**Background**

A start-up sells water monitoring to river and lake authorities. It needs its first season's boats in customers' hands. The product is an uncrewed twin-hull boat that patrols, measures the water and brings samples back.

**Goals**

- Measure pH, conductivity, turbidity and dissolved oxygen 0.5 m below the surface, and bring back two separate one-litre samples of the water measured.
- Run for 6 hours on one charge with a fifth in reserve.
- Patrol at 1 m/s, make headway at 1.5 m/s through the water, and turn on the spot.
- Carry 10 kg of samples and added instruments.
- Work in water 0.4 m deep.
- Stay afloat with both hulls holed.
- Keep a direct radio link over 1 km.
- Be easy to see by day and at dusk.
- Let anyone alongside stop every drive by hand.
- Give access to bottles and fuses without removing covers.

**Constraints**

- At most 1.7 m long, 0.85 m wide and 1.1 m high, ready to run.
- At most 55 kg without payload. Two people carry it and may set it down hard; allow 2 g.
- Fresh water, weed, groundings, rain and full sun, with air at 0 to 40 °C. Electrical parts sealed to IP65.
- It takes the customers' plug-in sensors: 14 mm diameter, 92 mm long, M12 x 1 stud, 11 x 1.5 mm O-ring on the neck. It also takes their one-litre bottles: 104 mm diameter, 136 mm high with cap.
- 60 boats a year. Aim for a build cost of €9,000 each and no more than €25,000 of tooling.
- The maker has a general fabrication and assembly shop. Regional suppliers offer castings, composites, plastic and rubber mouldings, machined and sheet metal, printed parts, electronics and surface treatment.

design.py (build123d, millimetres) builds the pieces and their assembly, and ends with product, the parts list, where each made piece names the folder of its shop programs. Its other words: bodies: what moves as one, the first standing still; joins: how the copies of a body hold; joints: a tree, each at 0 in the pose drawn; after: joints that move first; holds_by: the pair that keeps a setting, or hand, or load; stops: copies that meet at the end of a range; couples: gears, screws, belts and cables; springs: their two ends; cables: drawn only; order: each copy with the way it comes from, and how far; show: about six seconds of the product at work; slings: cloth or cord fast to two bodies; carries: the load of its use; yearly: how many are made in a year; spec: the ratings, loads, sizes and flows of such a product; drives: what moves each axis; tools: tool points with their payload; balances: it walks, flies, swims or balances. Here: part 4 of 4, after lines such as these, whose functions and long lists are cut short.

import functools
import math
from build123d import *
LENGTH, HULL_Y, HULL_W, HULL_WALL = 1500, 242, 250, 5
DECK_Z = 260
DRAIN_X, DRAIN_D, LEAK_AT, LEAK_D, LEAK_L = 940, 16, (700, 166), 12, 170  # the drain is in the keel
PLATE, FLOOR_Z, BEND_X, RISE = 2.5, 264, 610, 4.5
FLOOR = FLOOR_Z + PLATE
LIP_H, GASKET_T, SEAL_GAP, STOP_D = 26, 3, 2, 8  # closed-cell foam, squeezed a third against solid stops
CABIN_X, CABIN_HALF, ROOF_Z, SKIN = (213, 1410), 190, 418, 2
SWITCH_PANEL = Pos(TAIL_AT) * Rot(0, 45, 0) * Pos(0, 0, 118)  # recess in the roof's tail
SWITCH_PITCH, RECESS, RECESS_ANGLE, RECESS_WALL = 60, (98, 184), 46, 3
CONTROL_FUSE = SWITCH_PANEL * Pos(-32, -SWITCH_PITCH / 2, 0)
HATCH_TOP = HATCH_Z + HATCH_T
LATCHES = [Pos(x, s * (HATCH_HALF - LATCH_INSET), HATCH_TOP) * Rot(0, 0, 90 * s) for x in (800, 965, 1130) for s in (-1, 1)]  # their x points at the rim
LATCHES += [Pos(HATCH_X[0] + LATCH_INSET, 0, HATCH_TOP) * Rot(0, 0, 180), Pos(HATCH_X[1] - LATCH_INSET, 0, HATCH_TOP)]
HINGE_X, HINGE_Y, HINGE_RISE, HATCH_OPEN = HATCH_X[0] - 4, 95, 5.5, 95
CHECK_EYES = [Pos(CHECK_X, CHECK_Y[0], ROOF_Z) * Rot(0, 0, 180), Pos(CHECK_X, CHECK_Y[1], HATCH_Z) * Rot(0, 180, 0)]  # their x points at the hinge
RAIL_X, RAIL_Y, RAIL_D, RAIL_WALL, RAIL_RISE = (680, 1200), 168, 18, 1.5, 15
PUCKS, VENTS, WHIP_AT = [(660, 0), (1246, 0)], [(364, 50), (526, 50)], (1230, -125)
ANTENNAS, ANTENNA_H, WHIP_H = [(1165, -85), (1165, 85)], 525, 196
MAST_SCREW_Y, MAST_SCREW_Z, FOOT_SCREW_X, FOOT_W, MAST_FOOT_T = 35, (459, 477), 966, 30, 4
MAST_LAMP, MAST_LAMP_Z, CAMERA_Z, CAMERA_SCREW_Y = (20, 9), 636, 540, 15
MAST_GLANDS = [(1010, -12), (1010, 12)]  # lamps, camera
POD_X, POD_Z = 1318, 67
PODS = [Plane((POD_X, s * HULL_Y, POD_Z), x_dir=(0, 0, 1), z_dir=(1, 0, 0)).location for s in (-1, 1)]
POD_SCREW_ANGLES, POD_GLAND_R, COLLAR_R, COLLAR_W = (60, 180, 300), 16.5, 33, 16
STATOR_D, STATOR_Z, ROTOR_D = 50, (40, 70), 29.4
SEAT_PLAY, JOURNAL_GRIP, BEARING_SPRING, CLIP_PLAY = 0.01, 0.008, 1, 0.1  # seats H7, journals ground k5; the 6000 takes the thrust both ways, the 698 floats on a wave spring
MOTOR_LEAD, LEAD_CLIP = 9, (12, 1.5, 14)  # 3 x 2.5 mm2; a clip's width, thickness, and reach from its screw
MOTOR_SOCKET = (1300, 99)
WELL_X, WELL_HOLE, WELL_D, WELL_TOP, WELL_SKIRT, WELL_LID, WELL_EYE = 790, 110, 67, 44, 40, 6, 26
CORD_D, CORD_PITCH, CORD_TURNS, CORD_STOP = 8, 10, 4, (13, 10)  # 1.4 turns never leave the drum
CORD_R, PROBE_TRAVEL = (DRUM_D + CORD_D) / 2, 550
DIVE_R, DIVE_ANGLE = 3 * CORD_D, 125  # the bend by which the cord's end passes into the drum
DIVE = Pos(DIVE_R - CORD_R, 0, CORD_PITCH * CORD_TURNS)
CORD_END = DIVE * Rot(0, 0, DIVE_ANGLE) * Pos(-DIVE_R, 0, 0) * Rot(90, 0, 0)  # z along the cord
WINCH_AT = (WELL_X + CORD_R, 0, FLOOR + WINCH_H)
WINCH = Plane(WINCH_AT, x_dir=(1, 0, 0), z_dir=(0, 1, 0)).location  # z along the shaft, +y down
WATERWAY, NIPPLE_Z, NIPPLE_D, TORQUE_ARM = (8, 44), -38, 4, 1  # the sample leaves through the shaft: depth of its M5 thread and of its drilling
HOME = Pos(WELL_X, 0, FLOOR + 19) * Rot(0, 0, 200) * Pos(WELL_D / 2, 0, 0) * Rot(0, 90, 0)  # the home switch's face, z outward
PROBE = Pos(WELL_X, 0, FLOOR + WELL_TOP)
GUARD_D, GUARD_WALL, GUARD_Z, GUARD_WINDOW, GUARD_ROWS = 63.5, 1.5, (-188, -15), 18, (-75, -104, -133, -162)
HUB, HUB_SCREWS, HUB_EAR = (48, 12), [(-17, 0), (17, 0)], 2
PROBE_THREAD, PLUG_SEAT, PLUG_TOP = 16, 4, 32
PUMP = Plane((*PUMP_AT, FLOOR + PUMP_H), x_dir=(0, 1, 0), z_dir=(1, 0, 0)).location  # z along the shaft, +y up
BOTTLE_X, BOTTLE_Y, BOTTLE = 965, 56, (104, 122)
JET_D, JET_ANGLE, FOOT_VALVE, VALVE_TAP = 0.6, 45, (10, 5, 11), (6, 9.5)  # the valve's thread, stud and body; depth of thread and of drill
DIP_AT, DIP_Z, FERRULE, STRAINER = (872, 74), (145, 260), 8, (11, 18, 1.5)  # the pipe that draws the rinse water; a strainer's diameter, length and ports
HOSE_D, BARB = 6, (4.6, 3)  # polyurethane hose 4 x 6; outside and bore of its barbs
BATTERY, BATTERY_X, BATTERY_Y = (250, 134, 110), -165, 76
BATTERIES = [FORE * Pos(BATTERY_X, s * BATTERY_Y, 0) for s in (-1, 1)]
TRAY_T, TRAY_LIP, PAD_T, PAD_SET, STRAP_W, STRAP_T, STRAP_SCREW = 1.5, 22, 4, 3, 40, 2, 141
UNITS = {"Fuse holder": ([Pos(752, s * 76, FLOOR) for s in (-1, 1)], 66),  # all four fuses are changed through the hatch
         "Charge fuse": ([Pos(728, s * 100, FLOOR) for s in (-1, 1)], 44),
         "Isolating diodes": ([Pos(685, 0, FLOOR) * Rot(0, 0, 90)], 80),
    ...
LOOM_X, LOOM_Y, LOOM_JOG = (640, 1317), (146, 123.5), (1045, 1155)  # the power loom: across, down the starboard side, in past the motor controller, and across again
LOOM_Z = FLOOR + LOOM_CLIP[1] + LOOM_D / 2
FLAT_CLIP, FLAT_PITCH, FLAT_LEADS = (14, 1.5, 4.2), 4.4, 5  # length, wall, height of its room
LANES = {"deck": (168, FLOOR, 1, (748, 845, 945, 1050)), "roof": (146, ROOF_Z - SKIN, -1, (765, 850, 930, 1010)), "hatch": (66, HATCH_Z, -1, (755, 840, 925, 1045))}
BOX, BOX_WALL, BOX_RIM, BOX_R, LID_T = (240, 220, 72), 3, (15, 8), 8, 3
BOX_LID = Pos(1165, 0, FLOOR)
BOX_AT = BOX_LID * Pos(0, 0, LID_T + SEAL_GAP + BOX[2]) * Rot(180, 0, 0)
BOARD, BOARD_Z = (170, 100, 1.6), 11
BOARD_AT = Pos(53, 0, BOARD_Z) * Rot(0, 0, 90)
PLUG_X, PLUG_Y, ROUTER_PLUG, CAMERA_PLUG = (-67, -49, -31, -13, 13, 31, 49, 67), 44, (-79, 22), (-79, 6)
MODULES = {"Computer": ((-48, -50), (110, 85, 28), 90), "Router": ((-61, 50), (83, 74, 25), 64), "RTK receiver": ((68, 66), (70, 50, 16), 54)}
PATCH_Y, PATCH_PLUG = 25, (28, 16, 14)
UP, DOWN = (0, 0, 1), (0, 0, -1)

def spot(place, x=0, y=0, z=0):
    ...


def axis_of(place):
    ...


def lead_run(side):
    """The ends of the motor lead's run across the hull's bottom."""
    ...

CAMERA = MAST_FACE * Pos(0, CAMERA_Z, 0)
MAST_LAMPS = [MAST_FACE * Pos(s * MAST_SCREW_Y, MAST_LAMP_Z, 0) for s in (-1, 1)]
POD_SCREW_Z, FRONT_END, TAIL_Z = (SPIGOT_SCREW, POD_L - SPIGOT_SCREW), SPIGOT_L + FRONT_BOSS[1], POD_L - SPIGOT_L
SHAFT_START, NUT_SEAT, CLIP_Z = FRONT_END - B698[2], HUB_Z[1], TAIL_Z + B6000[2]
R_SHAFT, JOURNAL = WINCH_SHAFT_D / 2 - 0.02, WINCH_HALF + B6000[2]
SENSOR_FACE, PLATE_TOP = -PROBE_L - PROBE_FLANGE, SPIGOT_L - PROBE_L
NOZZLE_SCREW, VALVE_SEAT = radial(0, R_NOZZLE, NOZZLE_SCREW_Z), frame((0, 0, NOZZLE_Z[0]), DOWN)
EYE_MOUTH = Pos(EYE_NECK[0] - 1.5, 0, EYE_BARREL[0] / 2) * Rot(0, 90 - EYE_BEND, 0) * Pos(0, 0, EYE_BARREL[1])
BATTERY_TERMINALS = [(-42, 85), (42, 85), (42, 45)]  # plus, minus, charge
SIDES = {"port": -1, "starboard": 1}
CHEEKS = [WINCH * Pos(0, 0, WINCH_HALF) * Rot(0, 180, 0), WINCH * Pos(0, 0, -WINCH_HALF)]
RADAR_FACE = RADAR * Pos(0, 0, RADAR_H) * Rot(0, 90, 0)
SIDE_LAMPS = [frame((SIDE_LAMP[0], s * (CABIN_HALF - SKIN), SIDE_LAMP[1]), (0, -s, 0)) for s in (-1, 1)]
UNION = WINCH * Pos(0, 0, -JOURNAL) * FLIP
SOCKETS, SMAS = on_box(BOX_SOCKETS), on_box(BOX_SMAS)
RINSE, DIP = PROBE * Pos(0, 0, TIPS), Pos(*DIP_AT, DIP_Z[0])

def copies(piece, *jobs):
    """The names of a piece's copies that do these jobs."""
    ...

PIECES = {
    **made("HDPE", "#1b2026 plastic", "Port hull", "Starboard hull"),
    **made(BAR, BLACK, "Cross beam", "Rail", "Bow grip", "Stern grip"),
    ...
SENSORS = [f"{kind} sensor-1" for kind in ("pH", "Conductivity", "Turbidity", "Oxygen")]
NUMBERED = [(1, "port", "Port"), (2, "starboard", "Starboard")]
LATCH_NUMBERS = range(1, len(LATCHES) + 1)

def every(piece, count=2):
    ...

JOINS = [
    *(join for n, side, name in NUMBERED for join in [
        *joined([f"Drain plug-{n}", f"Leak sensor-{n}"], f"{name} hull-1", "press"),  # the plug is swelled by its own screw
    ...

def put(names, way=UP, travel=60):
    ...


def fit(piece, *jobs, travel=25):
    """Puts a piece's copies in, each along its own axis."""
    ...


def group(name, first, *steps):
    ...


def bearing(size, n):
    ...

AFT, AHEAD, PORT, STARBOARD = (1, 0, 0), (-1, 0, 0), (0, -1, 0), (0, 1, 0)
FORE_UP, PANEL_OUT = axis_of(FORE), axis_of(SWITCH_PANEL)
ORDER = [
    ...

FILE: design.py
    group("dip pipe", "Dip fitting-1", put("Dip pipe-1", DOWN, 15), put("Dip strainer-1", DOWN, 15)), put("@dip pipe", DOWN, 30), *fit("Nut M12x1", "deck"),
    group("well", "Well-1", *fit("Nut M12x1", "trapped", travel=10), put("Home switch-1", axis_of(HOME), 15), *fit("Nut M12x1", "lock", travel=30)),
    put("@well"), *fit("Button screw M4x8", "well"),
    group("pump", "Pump bracket-1", put(["Pump-1", "Pump rotor-1"], AFT, 85), *fit("Button screw M4x8", "pump")), put("@pump"), *fit("Button screw M4x8", "pump foot"),
    group("reel", "Drum-1", put("Cord stop-1", PORT)),
    group("drum", "Winch shaft-1", put("@reel", STARBOARD, 150), put("Drum pin-1", AFT, 50), put(["Slip ring stator-1", "Slip ring rotor-1"], PORT, 45), put("Shaft nipple-1", AFT, 15),
          put(bearing(6000, 3), STARBOARD, 45), put(bearing(6000, 4), PORT, 15)),
    group("winch", "Winch cheek-1", put(["Winch gearmotor-1", "Winch gearmotor output-1"], STARBOARD, 20), *fit("Cap screw M4x20", "gearmotor"),
          put("@drum", PORT), put("Winch cheek-2", PORT, 20), put(["Union spindle-1", "Union body-1"], PORT, 20), *fit("Cap screw M4x20", "slip ring")),
    {"put": ["Cord plug-1"], "path": [[0, 0, 3], [60, 0, 0]]}, put("@winch", UP, 100), *fit("Button screw M5x10", "winch"),
    group("sensor plate", "Sensor plate-1", put(copies("O-ring", "probe"), UP, 15), put("Sensor hub-1", UP, 15), *fit("Button screw M3x8", "hub"), *fit("Gland M12", "probe")),
    group("intake", "Probe socket-1", put("Intake pipe-1", DOWN, 20)),
    *(group(f"sensor {k + 1}", name, put(copies("Sensor O-ring", k), UP, 30)) for k, name in enumerate(SENSORS)),
    group("nozzle", "Rinse nozzle-1", put("Foot valve-1", DOWN, 10)),
    group("probe", "Probe body-1", put("@intake", UP, 170), put("@sensor plate", DOWN, 145), *(put(f"@sensor {k + 1}", DOWN, 35) for k in range(len(SENSORS))),
          put("@nozzle", DOWN, 20), put("Set screw M3x3-1", AFT, 10), put("Probe guard-1", DOWN, 180), *fit("Button screw M4x16", "probe")),
    put("@probe", DOWN, 130),
    put([name for unit, (spots, _) in UNITS.items() for name in every(unit, len(spots))]), *fit("Button screw M4x8", "units"),
    put("Bottle rack-1"), *fit("Button screw M4x8", "rack"), put(every("Bottle"), UP, 80),
    group("radar", "Radar bracket-1", put("Radar-1", -axis_of(RADAR_FACE), 20), *fit("Button screw M4x8", "radar")), put("@radar", FORE_UP), *fit("Button screw M4x8", "radar foot"),
    group("box lid", "Box lid-1", put([f"{name}-1" for name in MODULES]), *fit("Sunk screw M3x8", "modules")),
    group("control box", "Control box-1", *fit("Insert M3", "box"), *fit("Socket M12", "box"), *fit("Nut M12x1", "box", travel=12), *fit("SMA bulkhead", "box"), *fit("SMA nut", "box"),
          *fit("Vent", "box"), *fit("Nut M12", "box", travel=12), put("Main board-1", DOWN, 80), *fit("Button screw M3x6", "board"), put("Box gasket-1", DOWN), put("@box lid", DOWN), *fit("Sunk screw M3x8", "lid")),
    put("@control box", UP, 100), *fit("Button screw M4x8", "box"),
    group("switch panel", "Switch recess-1", put("Main switch-1", -PANEL_OUT, 35), put(["Stop button-1", "Charge socket-1", "Control fuse-1"], PANEL_OUT),
          *fit("Nut M22", "panel", travel=40), *fit("Nut M12", "panel", travel=35), put("Recess gasket-1", PANEL_OUT)),
    put("@switch panel", UP, 100), *fit("Button screw M4x8", "recess"),
    put(every("Battery tray"), FORE_UP), *fit("Battery pad", *SIDES), *(put(every(name), FORE_UP, 130) for name in ("Battery", "Battery strap")), *fit("Button screw M5x10", "straps"),
    *fit("Flat clip", "deck"), *fit("Loom clip", "deck"), *fit("Button screw M4x8", "loom"),  # with the harness in them
    *(group(f"{side} foot", f"Mast foot-{n}", *fit("Clinch nut M4", f"{side} foot")) for n, side, _ in NUMBERED),
    *(group(f"{side} stay", f"{name} stay-1", *fit("Clinch nut M4", f"{side} stay")) for _, side, name in NUMBERED),
    group("mast", "Mast-1", put("Camera-1", AHEAD, 20), *fit("Button screw M3x8", "camera"), put(every("Mast lamp"), AFT), put("@port foot", AFT, 80), put("@starboard foot", AFT, 80),
          *fit("Button screw M4x8", "mast"), put("@port stay", AFT), put("@starboard stay", AFT), *fit("Button screw M4x8", "stays")),
    group("hatch", "Hatch-1", *fit("Clinch nut M4", "hatch"), *fit("Clinch nut M5", "hatch"), put(copies("Clinch stud M4", "hatch"), UP, 15), *fit("Gland M12", "hatch"), *fit("Nut M12", "hatch"), put(every("Tall antenna")),
          *(put([f"Latch housing-{n}", f"Hatch knob-{n}"]) for n in LATCH_NUMBERS), *fit("Nut M16", "hatch"), put("Handle-1"), *fit("Button screw M4x8", "handle"),
          put("@mast"), *fit("Button screw M5x10", "feet", "stays"), *fit("Flat clip", "hatch")),
    *(group(f"{side} rail", f"Rail-{n}", *(put(post, AHEAD, RAIL_X[1] - RAIL_X[0]) for post in reversed(copies("Rail post", side))), *fit("Rail cap", side)) for n, side, _ in NUMBERED),
    group("lanyard", "Check cord-1", *(put(name, -axis_of(eye * EYE_MOUTH), 10) for name, eye in zip(every("Check eye"), CHECK_EYES))),
    group("cabin", "Roof-1", *fit("Clinch nut M4", "roof"), *fit("Clinch nut M5", "roof"), put(copies("Clinch stud M4", "roof"), DOWN, 15),
          put("Port side-1", PORT), put("Starboard side-1", STARBOARD), put("Front face-1", DOWN, 140),
          *(put([f"{name} {piece}-1" for piece in ("panel", "crest", "light band")], way) for name, way in (("Port", PORT), ("Starboard", STARBOARD))),
          put("Side lamp-1", STARBOARD, 15), put("Side lamp-2", PORT, 15),
          *fit("Flat clip", "roof"), put("Coaming-1"), put("Hatch gasket-1"), put("@port rail"), put("@starboard rail"), *fit("Button screw M5x35", "rails", travel=45),
          put(every("Antenna seal")), put([*every("GNSS antenna"), "Whip antenna-1"]), *fit("Vent", "roof"), *fit("Nut M12", "roof"), *fit("SMA nut", "roof"),
          put("@lanyard", UP, 180), *fit("Lock nut M4", "roof"),
          put("@hatch"), put(every("Hinge block")), *(put([f"Hinge roof leaf-{n}", f"Hinge hatch leaf-{n}"]) for n, _, _ in NUMBERED), *fit("Button screw M4x25", "hinges", travel=35),
          *fit("Button screw M4x8", "hinges"), *fit("Lock nut M4", "hatch"), put(every("Hatch catch", len(LATCHES)), DOWN, 20), *fit("Washer M4", "catches"), *fit("Button screw M4x8", "catches")),
    put("@cabin", UP, 180), *fit("Button screw M4x12", "cabin"),  # the cabin's leads are then plugged in through the open hatch
]


# ---------------------------------------------------------------- cables and hoses
def lead(d, finish, *corners, body="boat", bend=4):
    """A cable along straight runs, with each corner rounded to so many diameters where there is room."""
    points = [Vector(c) for c in corners]
    runs = [b - a for a, b in zip(points, points[1:])]
    wanted = [0, *(bend * d * math.tan(math.radians(a.get_angle(b)) / 2) for a, b in zip(runs, runs[1:])), 0]
    room = [min(1, 0.98 * run.length / max(a + b, 1e-6)) for run, a, b in zip(runs, wanted, wanted[1:])]
    through = [(points[0], runs[0])]
    for k in range(1, len(runs)):
        cut = wanted[k] * min(room[k - 1], room[k])
        through += [(points[k] - runs[k - 1].normalized() * cut, runs[k - 1]), (points[k] + runs[k].normalized() * cut, runs[k])]
    through.append((points[-1], runs[-1]))
    return {"d": d, "finish": finish, "through": [[body, [round(v, 2) for v in point], [round(v, 4) for v in way.normalized()]] for point, way in through]}


RED, DARK, SIGNAL, HOSE, CORD = "red rubber", "black rubber", "grey rubber", "white rubber", "#e07818 rubber"
PLUG_Z, COAX_Z = (393, 400), 406  # where the leads cross over the control box
CORD_AT = (WELL_X, 0, WINCH_AT[2])


def socket(side, k):
    return SOCKETS[k + (side > 0) * len(SOCKETS) // 2]


def lane(name, slot, x, side=1):
    """A place in one of the flat clips' slots, counted from the outside."""
    y, z, way, _ = LANES[name]
    return x, side * (y + FLAT_PITCH * (FLAT_LEADS // 2 - slot)), z + way * (FLAT_CLIP[1] + FLAT_CLIP[2] / 2)


def into_plug(side, k, z=None):
    end = spot(socket(side, k), z=34)
    return (end.X, end.Y, z or PLUG_Z[k % 2]), end


def along_deck(side, slot, x, k):
    """From x aft along the deck's edge, and up to the plug of that number."""
    foot = lane("deck", slot, spot(socket(side, k)).X + 8 * (k % 2), side)
    return lane("deck", slot, x, side), foot, (*foot[:2], PLUG_Z[k % 2]), *into_plug(side, k)


def along_roof(slot, x0, x1):
    """From x0 aft under the roof, and down from it at x1."""
    return lane("roof", slot, x0), lane("roof", slot, x1 - 22), (*lane("roof", slot, x1)[:2], COAX_Z)


def loom(out, up):
    """The corners of a cable that lies so far outside the power loom's middle and above it."""
    (x0, x1), (y0, y1), z = LOOM_X, LOOM_Y, LOOM_Z + up
    return [Vector(x, y + out, z) for x, y in ((x0 - out, y0), (LOOM_JOG[0], y0), (LOOM_JOG[1], y1), (x1 + out, y1))]


def level_with(point, x=None, y=None):
    return x or point.X, y or point.Y, point.Z


def into_sma(k, z):
    end = spot(SMAS[k], z=12)
    return (end.X, end.Y, z), end


def terminal(n, k, out=0):
    y, z = BATTERY_TERMINALS[k]
    return spot(BATTERIES[n], BATTERY[0] / 2 + 16 + out, y, TRAY_T + PAD_SET + z)


def stud(unit, n, x, z, y=0):
    return spot(UNITS[unit][0][n], x, y, z)


def behind(x, y, depth):
    return spot(SWITCH_PANEL, x, y, -depth)


def at_height(point, z):
    return point.X, point.Y, z


def on_board(x, y, rise=0):
    return spot(BOX_AT * BOARD_AT, x, y, BOARD[2] + rise)


def on_module(name, x, y, rise=0):
    (x0, y0), (_, _, height), _ = MODULES[name]
    return spot(BOX_LID, x0 + x, y0 + y, LID_T + height + rise)


def in_box(d, finish, start, end, z):
    """Between two ends that point at the level z, in the room between the board and the modules."""
    return lead(d, finish, start, at_height(start, z), at_height(end, z), end)


def wound_cord():
    """Four cores round a 3 mm tube for the sample, in an aramid braid that carries the probe."""
    turns = [WINCH * Rot(0, 0, 45 * k) * Pos(-CORD_R, 0, CORD_PITCH * k / 8) for k in range(8 * CORD_TURNS + 1)]
    turns += [WINCH * DIVE * Rot(0, 0, DIVE_ANGLE * k / 3) * Pos(-DIVE_R, 0, 0) for k in (1, 2, 3)]
    return {"d": CORD_D, "finish": CORD, "through": [["drum", [round(v, 2) for v in turn.position], [round(-v, 4) for v in Plane(turn).y_dir]] for turn in turns]}


def cord_tail(d, finish, *corners):
    """Behind its stop the cord parts into its cores and its tube."""
    return lead(d, finish, spot(WINCH * CORD_END), spot(WINCH * CORD_END, z=19), *(spot(WINCH, *corner) for corner in corners), body="drum")


def hatch_lead(slot, d, first, x, *onward):
    """Clipped under the hatch from x as far as its hinge, where it hangs in a bight that lets the hatch open, and on under the roof in that slot."""
    (_, y, z), (_, roof_y, roof_z), drop = lane("hatch", FLAT_LEADS - 1 - slot, x), lane("roof", slot, x), 62 - 4 * slot
    tie = (730, y, z - 10)
    tied = lead(d, DARK, *first, (x, y, z), (740, y, z), tie, body="hatch")
    free = lead(d, DARK, tie, (740 - drop, y, z - drop), (740 - drop, roof_y, z - drop), *along_roof(slot, 750, onward[0][0]), *onward)
    return {**tied, "through": tied["through"] + free["through"][1:]}


def battery_cables(n, s):
    """The two minus cables lie on either side of the plus cable, so that their fields cancel at the compass."""
    fuse_in, fuse_out, anode = stud("Fuse holder", n, 15, 29), stud("Fuse holder", n, -15, 29), stud("Isolating diodes", 0, s * 22, 25)
    charge_in, charge_out = stud("Charge fuse", n, 8, 25), stud("Charge fuse", n, -8, 25)
    minus, charge, pole = loom(-s * 7, 0), loom(-s * 2.7, 6.6), lambda y, depth: behind(-s * 4.5, SWITCH_PITCH + y, depth)
    if s < 0:
        into_minus = [terminal(n, 1, 40), level_with(minus[0], y=-25), minus[0]]
        into_charge = [(660, -40, 305), level_with(charge[0], y=30), charge[0]]
    else:
        into_minus = [terminal(n, 1, 30), level_with(minus[1], x=675)]
        into_charge = [(735, charge[1].Y, 305), level_with(charge[1], x=765)]
    back = stud("Minus bar", 0, -12 - 4 * s, 20, 8)
    return [lead(6, RED, terminal(n, 0), terminal(n, 0, 20), (665, s * 76, 332), at_height(fuse_in, 332), fuse_in), lead(6, RED, fuse_out, at_height(fuse_out, 316), at_height(anode, 316), anode),
            lead(6, DARK, terminal(n, 1), *into_minus, *minus[1:], level_with(minus[-1], y=stud("Minus bar", 0, 0, 0, 15).Y)),
            lead(5, RED, terminal(n, 2), terminal(n, 2, 20), at_height(charge_in, 324), charge_in),
            lead(5, RED, charge_out, at_height(charge_out, 310), *into_charge, *charge[1:], level_with(charge[-1], y=78), pole(4.5, 46), pole(4.5, 26)),
            lead(5, DARK, pole(-4.5, 26), pole(-4.5, 44), at_height(back, 304), back)]


def drive_cables(n, s):
    (a, b), (x, y) = lead_run(s), MOTOR_SOCKET
    esc = lambda x, y, z: stud("Motor controller", n, x, z, s * y)
    return [lead(MOTOR_LEAD, DARK, spot(PODS[n], POD_GLAND_R, 0, STATOR_Z[0] - 6), spot(PODS[n], POD_GLAND_R, 0, a.X - POD_X), a, b, at_height(b, 196), (x, s * y, 217), (x, s * y, FLOOR_Z - 38), bend=3),
            lead(MOTOR_LEAD, DARK, esc(19, 0, 30), esc(19, 0, 61), (x, esc(0, 0, 0).Y, FLOOR + 61), (x, s * y, FLOOR + 61), (x, s * y, FLOOR_Z + 12)),
            lead(6, RED, stud("Contactor", 0, 16, 26, s * 18), stud("Breaker", n, 14, 26, -s * 13)), lead(6, RED, stud("Breaker", n, -21, 18), esc(31, 0, 18)),
            lead(6, DARK, stud("Minus bar", 0, 32, 20, s * 5), stud("Minus bar", 0, 32, 40, s * 5), esc(151, 14, 40), esc(85, 14, 40), esc(50, 14, 20), esc(31, 14, 20)),
            lead(4, SIGNAL, esc(-20, -12, 30), at_height(esc(-20, -12, 30), PLUG_Z[0]), *into_plug(s, 6)),
            lead(4, SIGNAL, (LEAK_AT[0], s * LEAK_AT[1], DECK_Z + 14), (LEAK_AT[0], s * LEAK_AT[1], 299), *along_deck(s, n, 735, 0)),
            lead(3, SIGNAL, spot(SIDE_LAMPS[n], z=8), spot(SIDE_LAMPS[n], z=23), (1142, s * 160, PLUG_Z[1]), *into_plug(s, 5))]


# Rails:  25.6 V battery rail, 60 A peak: two packs, each through its 40 A fuse in 6 mm2 to an isolating diode, then in 16 mm2 (100 A) through the main switch.
#         25.6 V thrust rail, 2 x 14 A, 2 x 28 A peak: through the contactor, then a 30 A breaker and 6 mm2 to each motor controller, and 3 x 2.5 mm2 to its motor.
#                The diodes let nothing back into the packs, so the brake chopper on this rail takes the propellers' 3 J, and holds it under 30.5 V.
#         25.6 V control rail, 3 A: from the main switch through the panel's 4 A fuse to plug P7. The board makes 5 V 1 A and 3.3 V 0.2 A.
#                Each load outside the box has a self-resetting fuse on the board (the probe 0.3 A), so a short there leaves computer and radio running.
#         25.6 V stop rail, 1.5 A: from the board through the stop button's opening contact and back on S7; contactor coil, winch and pump.
#         29.2 V charge lines, 10 A a pack in 2.5 mm2: from two poles of the charge socket through a 15 A fuse to each pack's charge terminal,
#                and back through the pack's minus cable, the minus bar and a lead to each of the socket's other two poles.
#         Minus bar: two packs, two motor controllers, two charge returns, the chopper and plug P7.
# Loads:  propeller motors - their 40 A controllers - sockets under the deck, leads clipped to the hulls; command and current on P6 and S6.
#         winch stepper - A4988 on the board - S2; its worm is the brake. Home switch - input - P1. Probe's hub - RS-485 - P2, slip ring and cord.
#         pump and its Hall pulse - DRV8871 bridge and input - P3. Three valves - switched outputs - P4. Radar - CAN - S1.
#         leak probes - inputs - P0 and S0. Side lamps - P5 and S5, and mast lamps - S3 - one switched output. Camera - computer - S4.
#         contactor coil - switched output, off in reset - S7. The stop button cuts all four drives, and the watchdog switches them off.
CABLES = [
    {"d": CORD_D, "finish": CORD, "through": [["boat", list(CORD_AT), list(DOWN)], ["probe", list(spot(PROBE, z=PLUG_TOP)), list(DOWN)]]},
    wound_cord(),
    cord_tail(3, SIGNAL, (12, 14, 18), (0, 21, -4), (0, 24, -45.5), (0, 11, -45.5)),
    lead(3, SIGNAL, spot(PROBE, 0, 18, PLATE_TOP + HUB[1]), spot(PROBE, 0, 18, -16.5), spot(PROBE, 0, 5, -16.5), body="probe"),
    *(cable for n, s in enumerate((-1, 1)) for cable in battery_cables(n, s) + drive_cables(n, s)),
    lead(8, RED, stud("Isolating diodes", 0, 0, LOOM_Z - FLOOR, 13), (LOOM_X[0], 0, LOOM_Z), *loom(0, 0), (LOOM_X[1], 84, LOOM_Z), (LOOM_X[1], 45, FLOOR + 32),
         behind(0, 12 - SWITCH_PITCH, 72), behind(0, 12 - SWITCH_PITCH, 43), bend=3.5),
    lead(8, RED, behind(0, -12 - SWITCH_PITCH, 43), behind(0, -12 - SWITCH_PITCH, 69), stud("Contactor", 0, -19, 32, -12)),
    lead(4, RED, stud("Contactor", 0, 4, 14, 18), stud("Brake chopper", 0, 4, 14, -15)), lead(4, DARK, stud("Minus bar", 0, 8, 14, -15), stud("Brake chopper", 0, 4, 14, 15)),

    lead(3, RED, behind(-8, -12 - SWITCH_PITCH, 39.5), behind(-32, -12 - SWITCH_PITCH, 39.5), spot(CONTROL_FUSE, z=-39.5), spot(CONTROL_FUSE, z=-28)),
    lead(3, RED, spot(CONTROL_FUSE, -6, 0, -22), spot(CONTROL_FUSE, -23, 0, -22), (1280, -40, PLUG_Z[1]), *into_plug(-1, 7)),
    lead(3, DARK, stud("Minus bar", 0, -39, 13, -9), stud("Minus bar", 0, -52, 13, -9), (1291, -20, 330), (1280, -36, PLUG_Z[1]), *into_plug(-1, 7)),
    lead(4, SIGNAL, behind(-11, 0, 30), behind(-68, 0, 30), (1262, 40, PLUG_Z[1]), *into_plug(1, 7)),
    lead(3, SIGNAL, behind(0, -4, 36), behind(0, -4, 50), stud("Contactor", 0, -3, 47, 35), stud("Contactor", 0, -3, 47, 10), stud("Contactor", 0, -3, 32, 10)),
    lead(4, SIGNAL, spot(HOME, z=36), spot(HOME, z=56), level_with(spot(HOME, z=56), y=-140), *along_deck(-1, 1, 730, 1)),
    lead(4, SIGNAL, spot(PUMP, z=-72), spot(PUMP, z=-88), spot(PUMP, -40, 0, -88), spot(PUMP, -40, -8, -20), *along_deck(-1, 2, 820, 3)),
    lead(4, SIGNAL, spot(CHEEKS[1], 18, 0, 15), (880, -55, WINCH_AT[2]), (880, -164, WINCH_AT[2]), *along_deck(-1, 3, 880, 2)),
    lead(4, SIGNAL, (884, -39, 297), (884, -140, 297), *along_deck(-1, 4, 915, 4)),
    lead(4, SIGNAL, spot(RADAR_FACE, z=12), spot(RADAR_FACE, 10, 0, 358), (612, 0, LOOM_Z - 6.5), level_with(loom(0, -6.5)[0], y=45), loom(0, -6.5)[0], *along_deck(1, 0, LOOM_X[0], 1)),
    lead(4, SIGNAL, (WINCH_AT[0] + 33, 104, 312), (875, 104, 312), (875, 168, 305), *along_deck(1, 2, 915, 2)),
    lead(3, DARK, spot(MAST_LAMPS[1], z=10), spot(MAST_LAMPS[1], z=23), spot(MAST_LAMPS[0], 8, z=23), spot(MAST_LAMPS[0], 8, z=10), body="hatch"),
    hatch_lead(0, 3, [spot(MAST_LAMPS[0], z=10), (MAST_GLANDS[0][0], -MAST_SCREW_Y, MAST_LAMP_Z), (MAST_GLANDS[0][0], -MAST_SCREW_Y, 545), (*MAST_GLANDS[0], 490), (*MAST_GLANDS[0], 412), (980, 15, 416)],
               945, (1092, 110, COAX_Z), *into_plug(1, 3, COAX_Z)),
    hatch_lead(1, 4, [spot(CAMERA, z=10), (MAST_GLANDS[1][0], 0, CAMERA_Z), (*MAST_GLANDS[1], 490), (*MAST_GLANDS[1], 410), (985, 62, 418)], 950, (1122, 125, COAX_Z - 2), *into_plug(1, 4, PLUG_Z[1])),
    *(hatch_lead(4 - k, 3, [(x, y, HATCH_TOP - 18), (x, y, 404), (1125, 20 + 0.5 * y, 412), (1100, 72 - 6 * k, 420)], 1070, (1042 + 6 * k, 14 * k, COAX_Z), *into_sma(k, COAX_Z))
      for k, (x, y) in enumerate(reversed(ANTENNAS))),
    lead(3, DARK, (*PUCKS[0], ROOF_Z + SEAL_GAP - 16), (*PUCKS[0], 388), *along_roof(2, PUCKS[0][0], 1054), (1054, 28, COAX_Z), *into_sma(2, COAX_Z)),
    lead(3, DARK, (*WHIP_AT, ROOF_Z - 12), (*WHIP_AT, 370), (1190, -22, 370), *into_sma(3, 370)),
    lead(3, DARK, (*PUCKS[1], ROOF_Z + SEAL_GAP - 16), (*PUCKS[1], 370), *into_sma(4, 370)),
    *(in_box(3, SIGNAL, spot(socket(s, k), z=-12), on_board(*CAMERA_PLUG) if (s, k) == (1, 4) else on_board(x, s * PLUG_Y), 318 - 2 * k) for s in (-1, 1) for k, x in enumerate(PLUG_X)),
    in_box(3, DARK, spot(socket(1, 4), 0, 2, -12), on_module("Computer", 0, 30), 312),
    in_box(3, RED, on_board(PLUG_X[4], PLUG_Y), on_module("Computer", 40, 20), 312), in_box(3, RED, on_board(*ROUTER_PLUG), on_module("Router", 30, 10), 309),
    in_box(3, SIGNAL, on_module("RTK receiver", -20, -15), on_module("Computer", 45, -10), 309),
    lead(5, SIGNAL, *(spot(BOX_LID, x, s * PATCH_Y, LID_T + 13) for x, s in ((35, -1), (60, -1), (60, 1), (8.5, 1)))),
    *(in_box(2, DARK, spot(SMAS[k], z=-10), on_module(*end), 306) for k, end in enumerate((("Router", -30, -10), ("Router", -10, -10), ("RTK receiver", 0, 10), ("Computer", 20, 0), ("RTK receiver", 20, 10)))),
    # hoses, which carry water and no current, stand among the cables
    cord_tail(4, HOSE, (18, 0, 12), (18, 0, -8), (32, 0, -20), (32, 0, NIPPLE_Z), (R_SHAFT + 10, 0, NIPPLE_Z)),
    lead(HOSE_D, HOSE, spot(UNION, 20, 0, 23), spot(UNION, 42, 0, 23), (WINCH_AT[0] + 42, -148, WINCH_AT[2]), at_height(spot(PUMP, -20, 44, 17), WINCH_AT[2]), spot(PUMP, -20, 44, 17)),
    lead(HOSE_D, HOSE, spot(PUMP, 20, 44, 17), spot(PUMP, 20, 87.5, 17), (894, -108, 396), (894, -108, 340), (838, -28, 325), (838, -28, FLOOR + 14), (862, -28, FLOOR + 14)),
    *(lead(HOSE_D, HOSE, (884, y, FLOOR + 64), (884, y, 358), (884, s * BOTTLE_Y, FLOOR + BOTTLE[1] + 9), (BOTTLE_X - BOTTLE[0] / 2 - 5, s * BOTTLE_Y, FLOOR + BOTTLE[1] + 9))
      for y, s in ((-28, -1), (0, 1))),
    lead(HOSE_D, HOSE, (884, 28, FLOOR + 64), (884, 28, 354), (*DIP_AT, 354), (*DIP_AT, FLOOR_Z + 20)),
]

DRUM_RATIO = math.radians(CORD_R)
WINCH_TURN = PROBE_TRAVEL / DRUM_RATIO

product = {
    "name": "Future Axis FA-150 water quality monitoring catamaran",
    "yearly": 60,
    "pieces": PIECES,
    "bodies": {
        "boat": ["Deck-1"],
        **{f"{side} propeller": [f"{name} propeller-1", *(f"{piece}-{n}" for piece in ("Propeller shaft", "Rotor", "Drive pin", "Washer M6", "Lock nut M6", "Shaft circlip", "Bearing 698 inner", "Bearing 6000 inner"))]
           for n, side, name in NUMBERED},
        "drum": ["Drum-1", "Winch shaft-1", "Drum pin-1", "Winch gearmotor output-1", "Slip ring rotor-1", "Union spindle-1", "Shaft nipple-1", "Cord stop-1", "Bearing 6000 inner-3", "Bearing 6000 inner-4"],
        "probe": ["Probe body-1", "Probe socket-1", "Cord plug-1", "Sensor plate-1", "Sensor hub-1", "Probe guard-1", "Intake pipe-1", "Rinse nozzle-1", "Set screw M3x3-1", "Foot valve-1", *SENSORS,
                  *every("Sensor O-ring", len(SENSORS)), *copies("Gland M12", "probe"), *copies("O-ring", "probe"), *copies("Button screw M4x16", "probe"), *copies("Button screw M3x8", "hub")],
        "pump rotor": ["Pump rotor-1"],
        "hatch": ["Hatch-1", "Handle-1", "Mast-1", "Camera-1", "Port stay-1", "Starboard stay-1", "Check eye-2", *every("Latch housing", len(LATCHES)),
                  *(name for piece in ("Hinge hatch leaf", "Tall antenna", "Mast foot", "Mast lamp") for name in every(piece)),
                  *(name for piece in ("Clinch nut M5", "Clinch stud M4", "Lock nut M4", "Gland M12", "Nut M12", "Nut M16", "Flat clip") for name in copies(piece, "hatch")),
                  *copies("Clinch nut M4", "hatch", "port foot", "starboard foot", "port stay", "starboard stay"), *copies("Button screw M5x10", "feet", "stays"),
                  *copies("Button screw M4x8", "mast", "stays", "handle", "hinges"), *copies("Button screw M3x8", "camera")],
        **{f"latch {n}": [f"Hatch knob-{n}", f"Hatch catch-{n}", f"Washer M4-{n}", screw] for n, screw in zip(LATCH_NUMBERS, copies("Button screw M4x8", "catches"))},
    },
    "joins": JOINS,
    "joints": [
        *({"name": f"{side} propeller", "type": "hinge", "on": "boat", "moves": f"{side} propeller", "at": list(spot(PODS[n - 1], z=TAIL_Z)), "axis": list(AFT)} for n, side, _ in NUMBERED),
        {"name": "winch", "type": "hinge", "on": "boat", "moves": "drum", "at": list(WINCH_AT), "axis": list(PORT), "range": [0, WINCH_TURN]},
        {"name": "probe", "type": "cord", "on": "boat", "moves": "probe", "at": list(CORD_AT), "axis": list(DOWN), "range": [0, PROBE_TRAVEL]},
        {"name": "pump", "type": "hinge", "on": "boat", "moves": "pump rotor", "at": list(spot(PUMP)), "axis": list(AFT)},
        {"name": "hatch", "type": "hinge", "on": "boat", "moves": "hatch", "at": [HINGE_X, 0, HATCH_TOP + HINGE_RISE], "axis": list(PORT), "range": [0, HATCH_OPEN],
         "after": {f"latch {n}": 90 for n in LATCH_NUMBERS}, "holds_by": ["Hinge roof leaf-1", "Hinge hatch leaf-1"]},
        *({"name": f"latch {n}", "type": "hinge", "on": "hatch", "moves": f"latch {n}", "at": list(spot(latch)), "axis": list(DOWN if spot(latch).Y < 0 else UP), "range": [0, 90],
           "holds_by": [f"Latch housing-{n}", f"Hatch knob-{n}"]} for n, latch in zip(LATCH_NUMBERS, LATCHES)),
    ],
    "couples": [{"follows": "probe", "drive": "winch", "ratio": DRUM_RATIO, "drum": "Drum-1"}],
    "slings": [["Check cord-1", "boat", "hatch"]],  # the open hatch's stop
    "springs": [{"copy": f"Bearing spring-{n}", "from": ["boat", list(spot(PODS[n - 1], z=SHAFT_START - BEARING_SPRING))], "to": ["boat", list(spot(PODS[n - 1], z=SHAFT_START))]} for n, _, _ in NUMBERED],
    "stops": [{"joint": "probe", "at": 0, "between": ["Probe body-1", "Well-1"]}],
    "drives": [
        *({"joint": f"{side} propeller", "by": [f"Stator-{n}", f"Rotor-{n}"], "rated": 0.8, "peak": 1.6, "speed": 18000} for n, side, _ in NUMBERED),
        {"joint": "winch", "by": ["Winch gearmotor-1", "Winch gearmotor output-1"], "rated": 1.5, "peak": 3, "speed": 90, "brake": True},  # the brake is the self-locking worm
        {"joint": "pump", "by": ["Pump-1", "Pump rotor-1"], "rated": 0.3, "peak": 0.6, "speed": 1200},
    ],
    "tools": [{"on": "Probe body-1", "at": list(spot(PROBE, z=GUARD_Z[0])), "payload_kg": 1}, {"on": "Deck-1", "at": [BOTTLE_X, 0, FLOOR], "payload_kg": 10}],
    "balances": True,  # it floats on its two pontoons; ashore it stands on its keels and skegs, or with the bow lifted on its skids
    "carries": [{"on": ["Deck-1"], "newtons": 100}],
    "cables": CABLES,
    "order": ORDER,
    "show": [
        {"light": True, "seconds": 0.3},
        {"move": {"port propeller": 1440, "starboard propeller": -1440}, "seconds": 1.2, "steady": True},
        {"move": {"port propeller": 720, "starboard propeller": -2160}, "seconds": 0.7, "steady": True},
        {"move": {"winch": WINCH_TURN}, "seconds": 1.4},
        {"move": {"pump": 1080}, "seconds": 0.8, "steady": True},
        {"move": {"winch": 0}, "seconds": 1.4},
        {"move": {"pump": 540}, "seconds": 0.4, "steady": True},
        {"move": {"port propeller": 1800, "starboard propeller": -3240}, "seconds": 0.9, "steady": True},
    ],
    # The mass is an estimate: 40 kg for the boat, and 3 for winch, probe and empty sampler.
    "spec": {"size": [LENGTH, 2 * HULL_Y + HULL_W, HATCH_TOP + ANTENNA_H], "grams": 43000, "volts": 25.6, "watts": 160, "run_hours": 6,
             "flows": [{"of": "water", "bar": 1, "in": list(spot(RINSE * VALVE_SEAT, STRAINER[0] / 2 - 1, 0, FOOT_VALVE[2] - 3.5)), "out": list(spot(PROBE, z=PLUG_TOP - 1)), "bore": STRAINER[2]},
                       {"of": "water", "bar": 1, "in": list(spot(DIP, STRAINER[0] / 2 - 1, 0, -5)), "out": [*DIP_AT, FLOOR_Z + 19], "bore": STRAINER[2]},
                       {"of": "water", "bar": 1, "in": list(spot(WINCH, R_SHAFT + 9, 0, NIPPLE_Z)), "out": list(spot(UNION, 19, 0, 23)), "bore": 2.5}]},
}
